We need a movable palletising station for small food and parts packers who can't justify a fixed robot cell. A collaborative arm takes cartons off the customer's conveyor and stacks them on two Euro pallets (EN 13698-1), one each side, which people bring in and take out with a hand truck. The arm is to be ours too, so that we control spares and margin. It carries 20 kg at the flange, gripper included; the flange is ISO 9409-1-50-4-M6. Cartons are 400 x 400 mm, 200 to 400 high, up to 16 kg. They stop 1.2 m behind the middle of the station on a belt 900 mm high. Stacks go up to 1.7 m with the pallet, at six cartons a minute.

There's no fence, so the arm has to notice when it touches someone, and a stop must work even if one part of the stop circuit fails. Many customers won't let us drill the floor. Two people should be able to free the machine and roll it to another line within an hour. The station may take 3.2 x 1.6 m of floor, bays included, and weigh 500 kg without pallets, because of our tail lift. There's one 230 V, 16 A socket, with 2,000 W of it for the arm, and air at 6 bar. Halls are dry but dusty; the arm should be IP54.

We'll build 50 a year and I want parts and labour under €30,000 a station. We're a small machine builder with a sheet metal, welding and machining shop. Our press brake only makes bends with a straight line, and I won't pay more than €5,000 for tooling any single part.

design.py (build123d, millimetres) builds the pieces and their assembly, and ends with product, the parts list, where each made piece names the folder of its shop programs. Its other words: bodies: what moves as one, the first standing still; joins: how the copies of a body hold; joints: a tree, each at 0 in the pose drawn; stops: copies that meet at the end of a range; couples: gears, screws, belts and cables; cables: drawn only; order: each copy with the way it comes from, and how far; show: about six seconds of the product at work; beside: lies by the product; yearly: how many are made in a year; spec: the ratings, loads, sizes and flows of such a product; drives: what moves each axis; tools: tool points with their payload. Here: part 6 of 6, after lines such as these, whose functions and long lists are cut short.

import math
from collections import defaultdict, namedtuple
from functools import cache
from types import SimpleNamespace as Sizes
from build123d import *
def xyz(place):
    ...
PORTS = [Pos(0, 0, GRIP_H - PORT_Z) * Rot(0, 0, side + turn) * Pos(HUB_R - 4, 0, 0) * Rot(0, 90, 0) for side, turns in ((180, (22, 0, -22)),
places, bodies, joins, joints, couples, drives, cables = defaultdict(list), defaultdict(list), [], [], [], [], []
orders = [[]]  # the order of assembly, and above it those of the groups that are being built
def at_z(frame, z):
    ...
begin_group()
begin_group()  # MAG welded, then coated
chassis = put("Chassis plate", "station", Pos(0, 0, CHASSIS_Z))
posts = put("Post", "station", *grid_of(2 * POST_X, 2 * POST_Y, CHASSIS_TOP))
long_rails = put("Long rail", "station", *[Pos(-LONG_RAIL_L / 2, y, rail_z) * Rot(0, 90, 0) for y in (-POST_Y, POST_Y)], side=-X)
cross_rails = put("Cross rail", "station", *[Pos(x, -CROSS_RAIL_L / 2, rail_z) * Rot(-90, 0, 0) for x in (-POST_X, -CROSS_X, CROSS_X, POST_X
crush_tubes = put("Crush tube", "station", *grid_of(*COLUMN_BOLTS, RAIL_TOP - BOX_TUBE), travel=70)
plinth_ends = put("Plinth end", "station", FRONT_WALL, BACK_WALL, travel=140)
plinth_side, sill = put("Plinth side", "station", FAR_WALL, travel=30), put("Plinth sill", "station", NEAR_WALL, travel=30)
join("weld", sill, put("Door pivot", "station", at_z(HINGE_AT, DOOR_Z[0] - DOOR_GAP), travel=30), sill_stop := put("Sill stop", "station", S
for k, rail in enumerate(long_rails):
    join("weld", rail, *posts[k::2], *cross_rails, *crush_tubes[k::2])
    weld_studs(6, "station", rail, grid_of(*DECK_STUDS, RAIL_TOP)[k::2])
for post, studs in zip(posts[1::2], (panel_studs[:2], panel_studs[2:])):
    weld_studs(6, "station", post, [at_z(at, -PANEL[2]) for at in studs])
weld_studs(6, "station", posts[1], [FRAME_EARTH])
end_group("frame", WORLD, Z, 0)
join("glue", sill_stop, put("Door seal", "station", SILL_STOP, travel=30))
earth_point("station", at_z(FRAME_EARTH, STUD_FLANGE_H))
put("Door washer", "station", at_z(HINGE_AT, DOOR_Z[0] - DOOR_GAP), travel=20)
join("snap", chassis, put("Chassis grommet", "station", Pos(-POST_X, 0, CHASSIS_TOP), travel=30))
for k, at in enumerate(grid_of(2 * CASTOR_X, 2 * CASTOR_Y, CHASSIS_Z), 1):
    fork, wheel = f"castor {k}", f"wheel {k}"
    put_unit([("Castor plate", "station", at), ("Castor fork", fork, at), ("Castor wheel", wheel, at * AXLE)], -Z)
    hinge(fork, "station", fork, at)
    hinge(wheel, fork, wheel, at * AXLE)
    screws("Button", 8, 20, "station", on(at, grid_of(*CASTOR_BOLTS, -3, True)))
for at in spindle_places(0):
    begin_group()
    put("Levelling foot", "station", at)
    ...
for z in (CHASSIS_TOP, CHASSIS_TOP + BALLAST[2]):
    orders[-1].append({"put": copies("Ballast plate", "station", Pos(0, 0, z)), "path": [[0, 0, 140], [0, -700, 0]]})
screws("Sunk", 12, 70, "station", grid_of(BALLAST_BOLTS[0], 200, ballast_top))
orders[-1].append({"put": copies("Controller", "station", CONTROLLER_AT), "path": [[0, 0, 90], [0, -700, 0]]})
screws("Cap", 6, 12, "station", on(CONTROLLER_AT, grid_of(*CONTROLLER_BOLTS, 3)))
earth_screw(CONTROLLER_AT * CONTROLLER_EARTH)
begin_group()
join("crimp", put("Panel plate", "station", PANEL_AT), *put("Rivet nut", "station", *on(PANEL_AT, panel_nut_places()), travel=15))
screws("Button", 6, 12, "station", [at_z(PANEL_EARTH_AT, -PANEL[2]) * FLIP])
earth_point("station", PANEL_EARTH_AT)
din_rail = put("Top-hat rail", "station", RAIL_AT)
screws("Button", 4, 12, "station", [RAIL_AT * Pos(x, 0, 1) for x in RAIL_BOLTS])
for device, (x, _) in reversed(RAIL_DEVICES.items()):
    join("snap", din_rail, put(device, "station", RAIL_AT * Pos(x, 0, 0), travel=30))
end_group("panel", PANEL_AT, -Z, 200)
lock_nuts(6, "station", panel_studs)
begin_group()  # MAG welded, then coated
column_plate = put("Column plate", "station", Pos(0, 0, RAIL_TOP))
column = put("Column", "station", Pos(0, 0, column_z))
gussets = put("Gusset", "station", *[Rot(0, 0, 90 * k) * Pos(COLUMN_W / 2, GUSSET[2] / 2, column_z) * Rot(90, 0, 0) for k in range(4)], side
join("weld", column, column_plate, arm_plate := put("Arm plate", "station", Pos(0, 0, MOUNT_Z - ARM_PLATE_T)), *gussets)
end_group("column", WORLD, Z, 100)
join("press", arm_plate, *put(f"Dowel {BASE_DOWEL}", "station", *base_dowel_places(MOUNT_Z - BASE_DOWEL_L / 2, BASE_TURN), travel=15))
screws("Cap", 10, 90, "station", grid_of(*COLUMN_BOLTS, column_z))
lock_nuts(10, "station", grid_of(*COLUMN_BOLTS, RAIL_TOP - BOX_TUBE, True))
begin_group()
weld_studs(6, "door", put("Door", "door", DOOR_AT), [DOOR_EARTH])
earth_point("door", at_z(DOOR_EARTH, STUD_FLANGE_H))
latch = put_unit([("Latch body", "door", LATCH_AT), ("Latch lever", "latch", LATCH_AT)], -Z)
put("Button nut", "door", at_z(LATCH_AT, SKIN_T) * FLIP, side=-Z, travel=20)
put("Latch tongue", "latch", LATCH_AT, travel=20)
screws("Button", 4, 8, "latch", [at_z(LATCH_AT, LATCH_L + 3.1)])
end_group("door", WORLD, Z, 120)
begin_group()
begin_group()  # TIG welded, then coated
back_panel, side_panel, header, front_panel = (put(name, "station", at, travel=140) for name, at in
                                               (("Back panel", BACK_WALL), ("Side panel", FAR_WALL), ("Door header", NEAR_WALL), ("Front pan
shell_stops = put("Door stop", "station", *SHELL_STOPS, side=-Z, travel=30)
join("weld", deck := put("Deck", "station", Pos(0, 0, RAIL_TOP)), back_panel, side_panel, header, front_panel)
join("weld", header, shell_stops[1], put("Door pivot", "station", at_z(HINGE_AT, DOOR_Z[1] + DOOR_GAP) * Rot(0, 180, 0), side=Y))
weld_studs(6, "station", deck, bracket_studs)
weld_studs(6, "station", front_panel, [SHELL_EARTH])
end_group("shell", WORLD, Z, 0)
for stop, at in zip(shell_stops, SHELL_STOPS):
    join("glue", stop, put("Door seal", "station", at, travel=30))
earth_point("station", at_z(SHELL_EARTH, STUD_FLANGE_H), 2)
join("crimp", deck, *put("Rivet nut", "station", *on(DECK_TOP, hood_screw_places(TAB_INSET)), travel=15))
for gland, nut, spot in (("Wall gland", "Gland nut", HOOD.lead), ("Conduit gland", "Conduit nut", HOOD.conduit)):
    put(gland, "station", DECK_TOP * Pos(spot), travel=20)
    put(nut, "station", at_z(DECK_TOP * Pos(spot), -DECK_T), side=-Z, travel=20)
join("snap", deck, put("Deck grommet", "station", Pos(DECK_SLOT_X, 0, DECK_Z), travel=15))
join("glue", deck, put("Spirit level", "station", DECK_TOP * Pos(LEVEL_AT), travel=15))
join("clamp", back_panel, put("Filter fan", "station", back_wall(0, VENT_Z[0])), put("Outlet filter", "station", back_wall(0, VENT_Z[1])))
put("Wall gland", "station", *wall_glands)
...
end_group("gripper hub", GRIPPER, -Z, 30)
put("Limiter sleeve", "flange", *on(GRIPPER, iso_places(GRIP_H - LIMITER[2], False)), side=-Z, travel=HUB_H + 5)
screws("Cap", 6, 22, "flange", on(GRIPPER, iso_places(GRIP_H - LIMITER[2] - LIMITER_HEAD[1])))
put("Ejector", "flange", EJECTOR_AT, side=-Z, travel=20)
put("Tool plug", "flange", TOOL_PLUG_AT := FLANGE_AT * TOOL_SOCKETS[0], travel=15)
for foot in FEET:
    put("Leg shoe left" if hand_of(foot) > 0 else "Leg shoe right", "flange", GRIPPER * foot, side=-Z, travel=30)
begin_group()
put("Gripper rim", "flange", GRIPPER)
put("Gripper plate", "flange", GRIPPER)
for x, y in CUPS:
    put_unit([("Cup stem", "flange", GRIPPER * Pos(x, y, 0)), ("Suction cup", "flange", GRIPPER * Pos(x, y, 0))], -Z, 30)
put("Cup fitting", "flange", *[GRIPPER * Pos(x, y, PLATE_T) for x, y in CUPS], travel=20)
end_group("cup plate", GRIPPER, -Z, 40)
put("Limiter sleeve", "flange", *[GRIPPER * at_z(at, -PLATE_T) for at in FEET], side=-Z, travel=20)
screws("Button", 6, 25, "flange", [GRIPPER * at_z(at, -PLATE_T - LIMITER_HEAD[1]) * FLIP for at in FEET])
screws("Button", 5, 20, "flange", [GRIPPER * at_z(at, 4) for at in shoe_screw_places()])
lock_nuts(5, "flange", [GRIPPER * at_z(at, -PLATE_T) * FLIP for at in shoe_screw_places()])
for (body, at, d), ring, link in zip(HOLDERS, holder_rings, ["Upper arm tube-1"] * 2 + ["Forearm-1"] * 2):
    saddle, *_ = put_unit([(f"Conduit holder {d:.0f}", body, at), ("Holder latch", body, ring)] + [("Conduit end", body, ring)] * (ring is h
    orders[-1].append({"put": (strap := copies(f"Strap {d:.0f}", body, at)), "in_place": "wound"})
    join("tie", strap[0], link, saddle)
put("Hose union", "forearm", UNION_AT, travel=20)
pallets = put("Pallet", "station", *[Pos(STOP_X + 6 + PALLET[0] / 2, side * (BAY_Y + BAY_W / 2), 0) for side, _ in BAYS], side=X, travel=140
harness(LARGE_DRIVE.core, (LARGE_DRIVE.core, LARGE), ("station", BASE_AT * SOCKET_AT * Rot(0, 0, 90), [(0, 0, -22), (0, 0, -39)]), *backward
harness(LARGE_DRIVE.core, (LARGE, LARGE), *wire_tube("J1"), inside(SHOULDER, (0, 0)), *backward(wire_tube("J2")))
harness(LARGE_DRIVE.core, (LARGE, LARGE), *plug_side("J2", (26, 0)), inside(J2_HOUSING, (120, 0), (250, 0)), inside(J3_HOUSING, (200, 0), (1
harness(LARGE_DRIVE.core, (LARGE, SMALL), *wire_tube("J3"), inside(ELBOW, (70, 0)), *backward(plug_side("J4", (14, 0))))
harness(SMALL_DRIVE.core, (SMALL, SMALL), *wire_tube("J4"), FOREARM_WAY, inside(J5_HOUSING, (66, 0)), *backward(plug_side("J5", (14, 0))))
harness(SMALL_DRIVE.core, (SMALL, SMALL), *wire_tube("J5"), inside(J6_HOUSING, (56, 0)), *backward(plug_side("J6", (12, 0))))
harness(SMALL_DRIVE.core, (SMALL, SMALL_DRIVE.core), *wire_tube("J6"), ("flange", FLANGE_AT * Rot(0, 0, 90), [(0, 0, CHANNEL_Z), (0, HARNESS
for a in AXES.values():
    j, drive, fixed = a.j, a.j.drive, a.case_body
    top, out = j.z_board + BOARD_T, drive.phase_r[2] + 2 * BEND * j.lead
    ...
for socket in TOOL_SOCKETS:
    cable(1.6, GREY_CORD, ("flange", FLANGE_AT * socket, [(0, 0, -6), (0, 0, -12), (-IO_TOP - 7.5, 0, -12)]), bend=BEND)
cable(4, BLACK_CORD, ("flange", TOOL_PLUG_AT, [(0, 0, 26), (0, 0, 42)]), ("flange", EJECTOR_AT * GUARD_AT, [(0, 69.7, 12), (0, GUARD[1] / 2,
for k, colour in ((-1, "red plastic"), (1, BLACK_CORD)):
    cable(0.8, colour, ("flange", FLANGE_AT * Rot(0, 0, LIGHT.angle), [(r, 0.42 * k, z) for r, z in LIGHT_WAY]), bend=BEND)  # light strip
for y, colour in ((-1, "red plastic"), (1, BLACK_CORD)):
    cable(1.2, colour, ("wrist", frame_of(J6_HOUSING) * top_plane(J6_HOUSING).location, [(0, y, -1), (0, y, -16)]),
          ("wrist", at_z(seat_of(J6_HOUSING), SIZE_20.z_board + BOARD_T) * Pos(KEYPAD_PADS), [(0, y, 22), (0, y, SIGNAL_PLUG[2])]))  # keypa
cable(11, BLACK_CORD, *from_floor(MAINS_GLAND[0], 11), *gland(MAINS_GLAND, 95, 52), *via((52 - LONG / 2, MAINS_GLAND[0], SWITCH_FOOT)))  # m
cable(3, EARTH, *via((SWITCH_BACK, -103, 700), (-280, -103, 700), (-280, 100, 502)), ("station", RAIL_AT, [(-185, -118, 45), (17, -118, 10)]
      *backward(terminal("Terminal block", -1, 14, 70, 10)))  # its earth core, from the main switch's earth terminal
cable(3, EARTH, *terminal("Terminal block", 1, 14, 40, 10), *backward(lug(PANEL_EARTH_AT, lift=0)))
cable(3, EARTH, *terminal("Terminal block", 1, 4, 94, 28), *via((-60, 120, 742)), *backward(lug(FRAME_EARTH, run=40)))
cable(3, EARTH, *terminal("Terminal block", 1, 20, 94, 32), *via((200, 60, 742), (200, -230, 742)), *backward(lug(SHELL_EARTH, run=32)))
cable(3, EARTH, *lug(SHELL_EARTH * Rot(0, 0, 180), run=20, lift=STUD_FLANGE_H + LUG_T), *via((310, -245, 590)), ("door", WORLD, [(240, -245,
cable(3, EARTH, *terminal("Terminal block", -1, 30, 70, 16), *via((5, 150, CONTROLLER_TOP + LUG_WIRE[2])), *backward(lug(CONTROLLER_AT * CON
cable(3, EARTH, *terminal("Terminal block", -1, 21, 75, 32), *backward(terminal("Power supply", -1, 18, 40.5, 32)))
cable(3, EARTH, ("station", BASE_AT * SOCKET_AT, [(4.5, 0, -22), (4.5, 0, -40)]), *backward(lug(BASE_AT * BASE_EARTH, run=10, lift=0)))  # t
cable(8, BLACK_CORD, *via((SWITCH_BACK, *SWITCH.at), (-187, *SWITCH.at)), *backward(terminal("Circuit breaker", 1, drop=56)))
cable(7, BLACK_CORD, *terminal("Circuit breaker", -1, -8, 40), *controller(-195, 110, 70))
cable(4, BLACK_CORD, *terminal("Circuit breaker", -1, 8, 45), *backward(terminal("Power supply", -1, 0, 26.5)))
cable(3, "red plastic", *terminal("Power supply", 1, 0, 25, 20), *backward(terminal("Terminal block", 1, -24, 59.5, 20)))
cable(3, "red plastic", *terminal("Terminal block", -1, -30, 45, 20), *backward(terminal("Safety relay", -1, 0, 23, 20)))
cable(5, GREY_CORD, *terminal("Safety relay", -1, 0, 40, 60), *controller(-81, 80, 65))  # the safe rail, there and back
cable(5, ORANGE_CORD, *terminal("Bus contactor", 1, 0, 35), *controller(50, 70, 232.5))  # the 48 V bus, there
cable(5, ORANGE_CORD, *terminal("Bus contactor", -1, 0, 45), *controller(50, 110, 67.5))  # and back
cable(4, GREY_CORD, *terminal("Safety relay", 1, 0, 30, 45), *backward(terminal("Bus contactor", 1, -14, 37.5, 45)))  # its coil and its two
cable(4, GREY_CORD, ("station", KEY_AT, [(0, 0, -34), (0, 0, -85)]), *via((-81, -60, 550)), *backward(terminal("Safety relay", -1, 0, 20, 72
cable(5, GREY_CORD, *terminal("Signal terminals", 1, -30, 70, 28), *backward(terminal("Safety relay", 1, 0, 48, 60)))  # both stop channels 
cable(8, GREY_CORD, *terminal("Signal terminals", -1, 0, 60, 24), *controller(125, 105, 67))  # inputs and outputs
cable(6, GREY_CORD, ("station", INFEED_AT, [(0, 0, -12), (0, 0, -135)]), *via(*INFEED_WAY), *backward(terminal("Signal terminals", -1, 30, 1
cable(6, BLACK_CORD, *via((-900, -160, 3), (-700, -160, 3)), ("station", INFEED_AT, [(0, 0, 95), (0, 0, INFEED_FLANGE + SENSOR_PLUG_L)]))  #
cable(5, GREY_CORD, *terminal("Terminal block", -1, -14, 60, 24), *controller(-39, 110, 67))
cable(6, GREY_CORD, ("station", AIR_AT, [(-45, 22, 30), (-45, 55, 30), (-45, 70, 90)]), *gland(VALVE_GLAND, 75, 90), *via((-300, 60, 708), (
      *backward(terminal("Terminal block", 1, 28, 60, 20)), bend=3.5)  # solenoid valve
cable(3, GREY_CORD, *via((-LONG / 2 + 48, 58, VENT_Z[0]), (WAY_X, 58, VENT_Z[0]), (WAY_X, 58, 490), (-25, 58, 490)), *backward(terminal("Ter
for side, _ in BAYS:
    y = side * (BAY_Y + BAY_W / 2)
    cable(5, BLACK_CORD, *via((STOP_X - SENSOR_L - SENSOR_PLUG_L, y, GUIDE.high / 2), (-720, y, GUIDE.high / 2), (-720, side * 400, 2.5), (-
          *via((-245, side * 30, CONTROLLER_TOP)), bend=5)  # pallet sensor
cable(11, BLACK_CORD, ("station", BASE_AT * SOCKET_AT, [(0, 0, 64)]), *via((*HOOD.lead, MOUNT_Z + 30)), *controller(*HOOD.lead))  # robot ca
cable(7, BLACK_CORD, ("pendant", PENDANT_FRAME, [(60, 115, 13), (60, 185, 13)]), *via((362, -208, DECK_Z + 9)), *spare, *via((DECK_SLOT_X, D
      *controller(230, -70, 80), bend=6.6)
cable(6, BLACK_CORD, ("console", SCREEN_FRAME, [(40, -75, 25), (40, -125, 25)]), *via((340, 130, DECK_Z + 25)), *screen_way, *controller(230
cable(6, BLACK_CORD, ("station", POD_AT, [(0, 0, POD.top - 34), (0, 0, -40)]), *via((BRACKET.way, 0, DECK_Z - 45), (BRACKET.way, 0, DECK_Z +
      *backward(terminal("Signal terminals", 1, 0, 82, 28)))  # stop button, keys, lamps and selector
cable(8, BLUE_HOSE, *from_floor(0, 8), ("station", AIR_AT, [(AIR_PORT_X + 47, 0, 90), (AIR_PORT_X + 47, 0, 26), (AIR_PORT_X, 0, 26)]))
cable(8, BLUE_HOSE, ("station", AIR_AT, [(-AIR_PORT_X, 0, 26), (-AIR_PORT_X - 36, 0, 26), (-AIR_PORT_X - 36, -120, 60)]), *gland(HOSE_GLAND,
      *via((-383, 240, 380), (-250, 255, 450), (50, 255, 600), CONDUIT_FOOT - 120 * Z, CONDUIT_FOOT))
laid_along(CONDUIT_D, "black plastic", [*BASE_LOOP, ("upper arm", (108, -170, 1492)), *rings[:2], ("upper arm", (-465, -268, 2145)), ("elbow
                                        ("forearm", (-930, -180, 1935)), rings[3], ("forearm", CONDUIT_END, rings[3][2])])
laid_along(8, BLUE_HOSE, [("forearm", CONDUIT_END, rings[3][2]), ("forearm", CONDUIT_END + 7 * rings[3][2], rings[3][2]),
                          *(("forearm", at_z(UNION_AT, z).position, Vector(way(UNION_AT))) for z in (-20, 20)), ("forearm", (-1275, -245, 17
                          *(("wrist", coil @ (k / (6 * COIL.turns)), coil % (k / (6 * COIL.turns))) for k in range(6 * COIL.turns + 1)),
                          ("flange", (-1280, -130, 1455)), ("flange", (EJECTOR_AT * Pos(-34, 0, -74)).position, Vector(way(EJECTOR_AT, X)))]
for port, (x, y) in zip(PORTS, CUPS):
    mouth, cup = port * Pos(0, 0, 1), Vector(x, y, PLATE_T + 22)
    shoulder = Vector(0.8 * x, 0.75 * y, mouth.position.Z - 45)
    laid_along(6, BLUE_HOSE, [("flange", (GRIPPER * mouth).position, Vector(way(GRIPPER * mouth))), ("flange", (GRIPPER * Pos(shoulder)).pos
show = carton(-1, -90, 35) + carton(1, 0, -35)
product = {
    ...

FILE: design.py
    # Mains 230 V 16 A: wall gland, main switch in the back wall, circuit breaker, then the controller (2000 W) and the 24 V supply.
    # Earth: the mains' third core to the terminal block, and from there a wire to a stud, screw or terminal of its own on panel, frame, shell, controller and 24 V supply,
    # and from the shell's to the door's. The arm's runs from the controller's case through the robot cable's earth core and the base socket to a screw in the base.
    # 48 V 40 A from the controller, which plans all moves within that current: bus contactor, back to the controller's shunt, robot cable, base socket, then two orange cores from drive board
    # to drive board through each wire tube. They are 6 mm2 as far as J4's board, and 2.5 mm2 behind the 25 A fuse at each small board's inlet. The grey strand between them holds the field bus and the safe rail.
    # Safe rail, 48 V 5 A from the controller through two contacts of the safety relay: it alone feeds the six brakes (0.5 A to lift, half of that to hold) and the six gate drivers.
    # Each drive board (large: J1 to J3, 65 A peak; small: J4 to J6, 20 A peak) drives its motor by the three black phases (6, 2.5, 1.5 and 0.75 mm2 by size) and its brake by the red lead,
    # carries the read heads of both encoders, and reads the torque sensor by the grey lead, both rails' voltages and its bridge's temperature. J6's board also reads the keypad.
    # 24 V 3 A from the flange board, which ends the harness: both tool sockets, by one of them the ejector's switch and valve, and the light strip, which shows only that the flange is live
    # 24 V 10 A from the rail supply, by the terminal block's fuses: safety relay, contactor's coil, filter fan, solenoid valve, and by the controller the screen, pendant, pod and both pallet sensors.
    # Stop: the pod's button, the conveyor's and the controller's safety outputs, which the pendant's button opens, lie in series in both channels of the safety relay. It cuts the safe rail, so that
    # the bridges block and the brakes close, and its third contact drops the contactor, which takes the 48 V from the arm: either alone stops it, and a bridge between the two feeds nothing.
    # The relay resets only through the contactor's first mirror contact, and before each start the controller raises one rail at a time, to see that the other stays dead.
    # Brake release: while it is held, the key in the back wall feeds the safe rail through the contactor's second mirror contact, so only with the bus dead. Each board's processor
    # lives on either rail, and lifts the brake of the one joint that is chosen on the pendant.
    # What a turning motor feeds back goes to the braking shunt, on the arm's side of the contactor. The controller keeps each joint's turn while the arm is dead.
    # Signal terminals: the pod's two keys (start; reset, which also acknowledges a pallet) and its selector go to inputs of the controller, and its two lamps to outputs.
    # So do the infeed socket's carton present and belt hold; its other pins are 24 V, 0 V and the two stop channels.
    # The valve stays as it stands, so the carton stays held; if the air fails, the ejector's non-return valve keeps the vacuum, and its switch has the carton set down.
    "cables": cables,
    "order": orders[0],
    "beside": pallets,
    "show": show,
    # The mass is an estimate: the arm's 79 kg, the gripper's 2 kg and about 360 kg of station
    # IP54 is the arm's; the vented cabinet is IP20. The flow's 0.8 bar is below the room's pressure, not above it
    "spec": {"grams": 440000, "volts": 230, "watts": 2000, "ip": 54, "mates": [["Tool flange-1", "PCD 50"]],
             "flows": [{"of": "air", "bar": 0.8, "in": xyz(GRIPPER * at_z(PORTS[0], -8)), "out": xyz(EJECTOR_AT), "bore": 2.5}]},
}
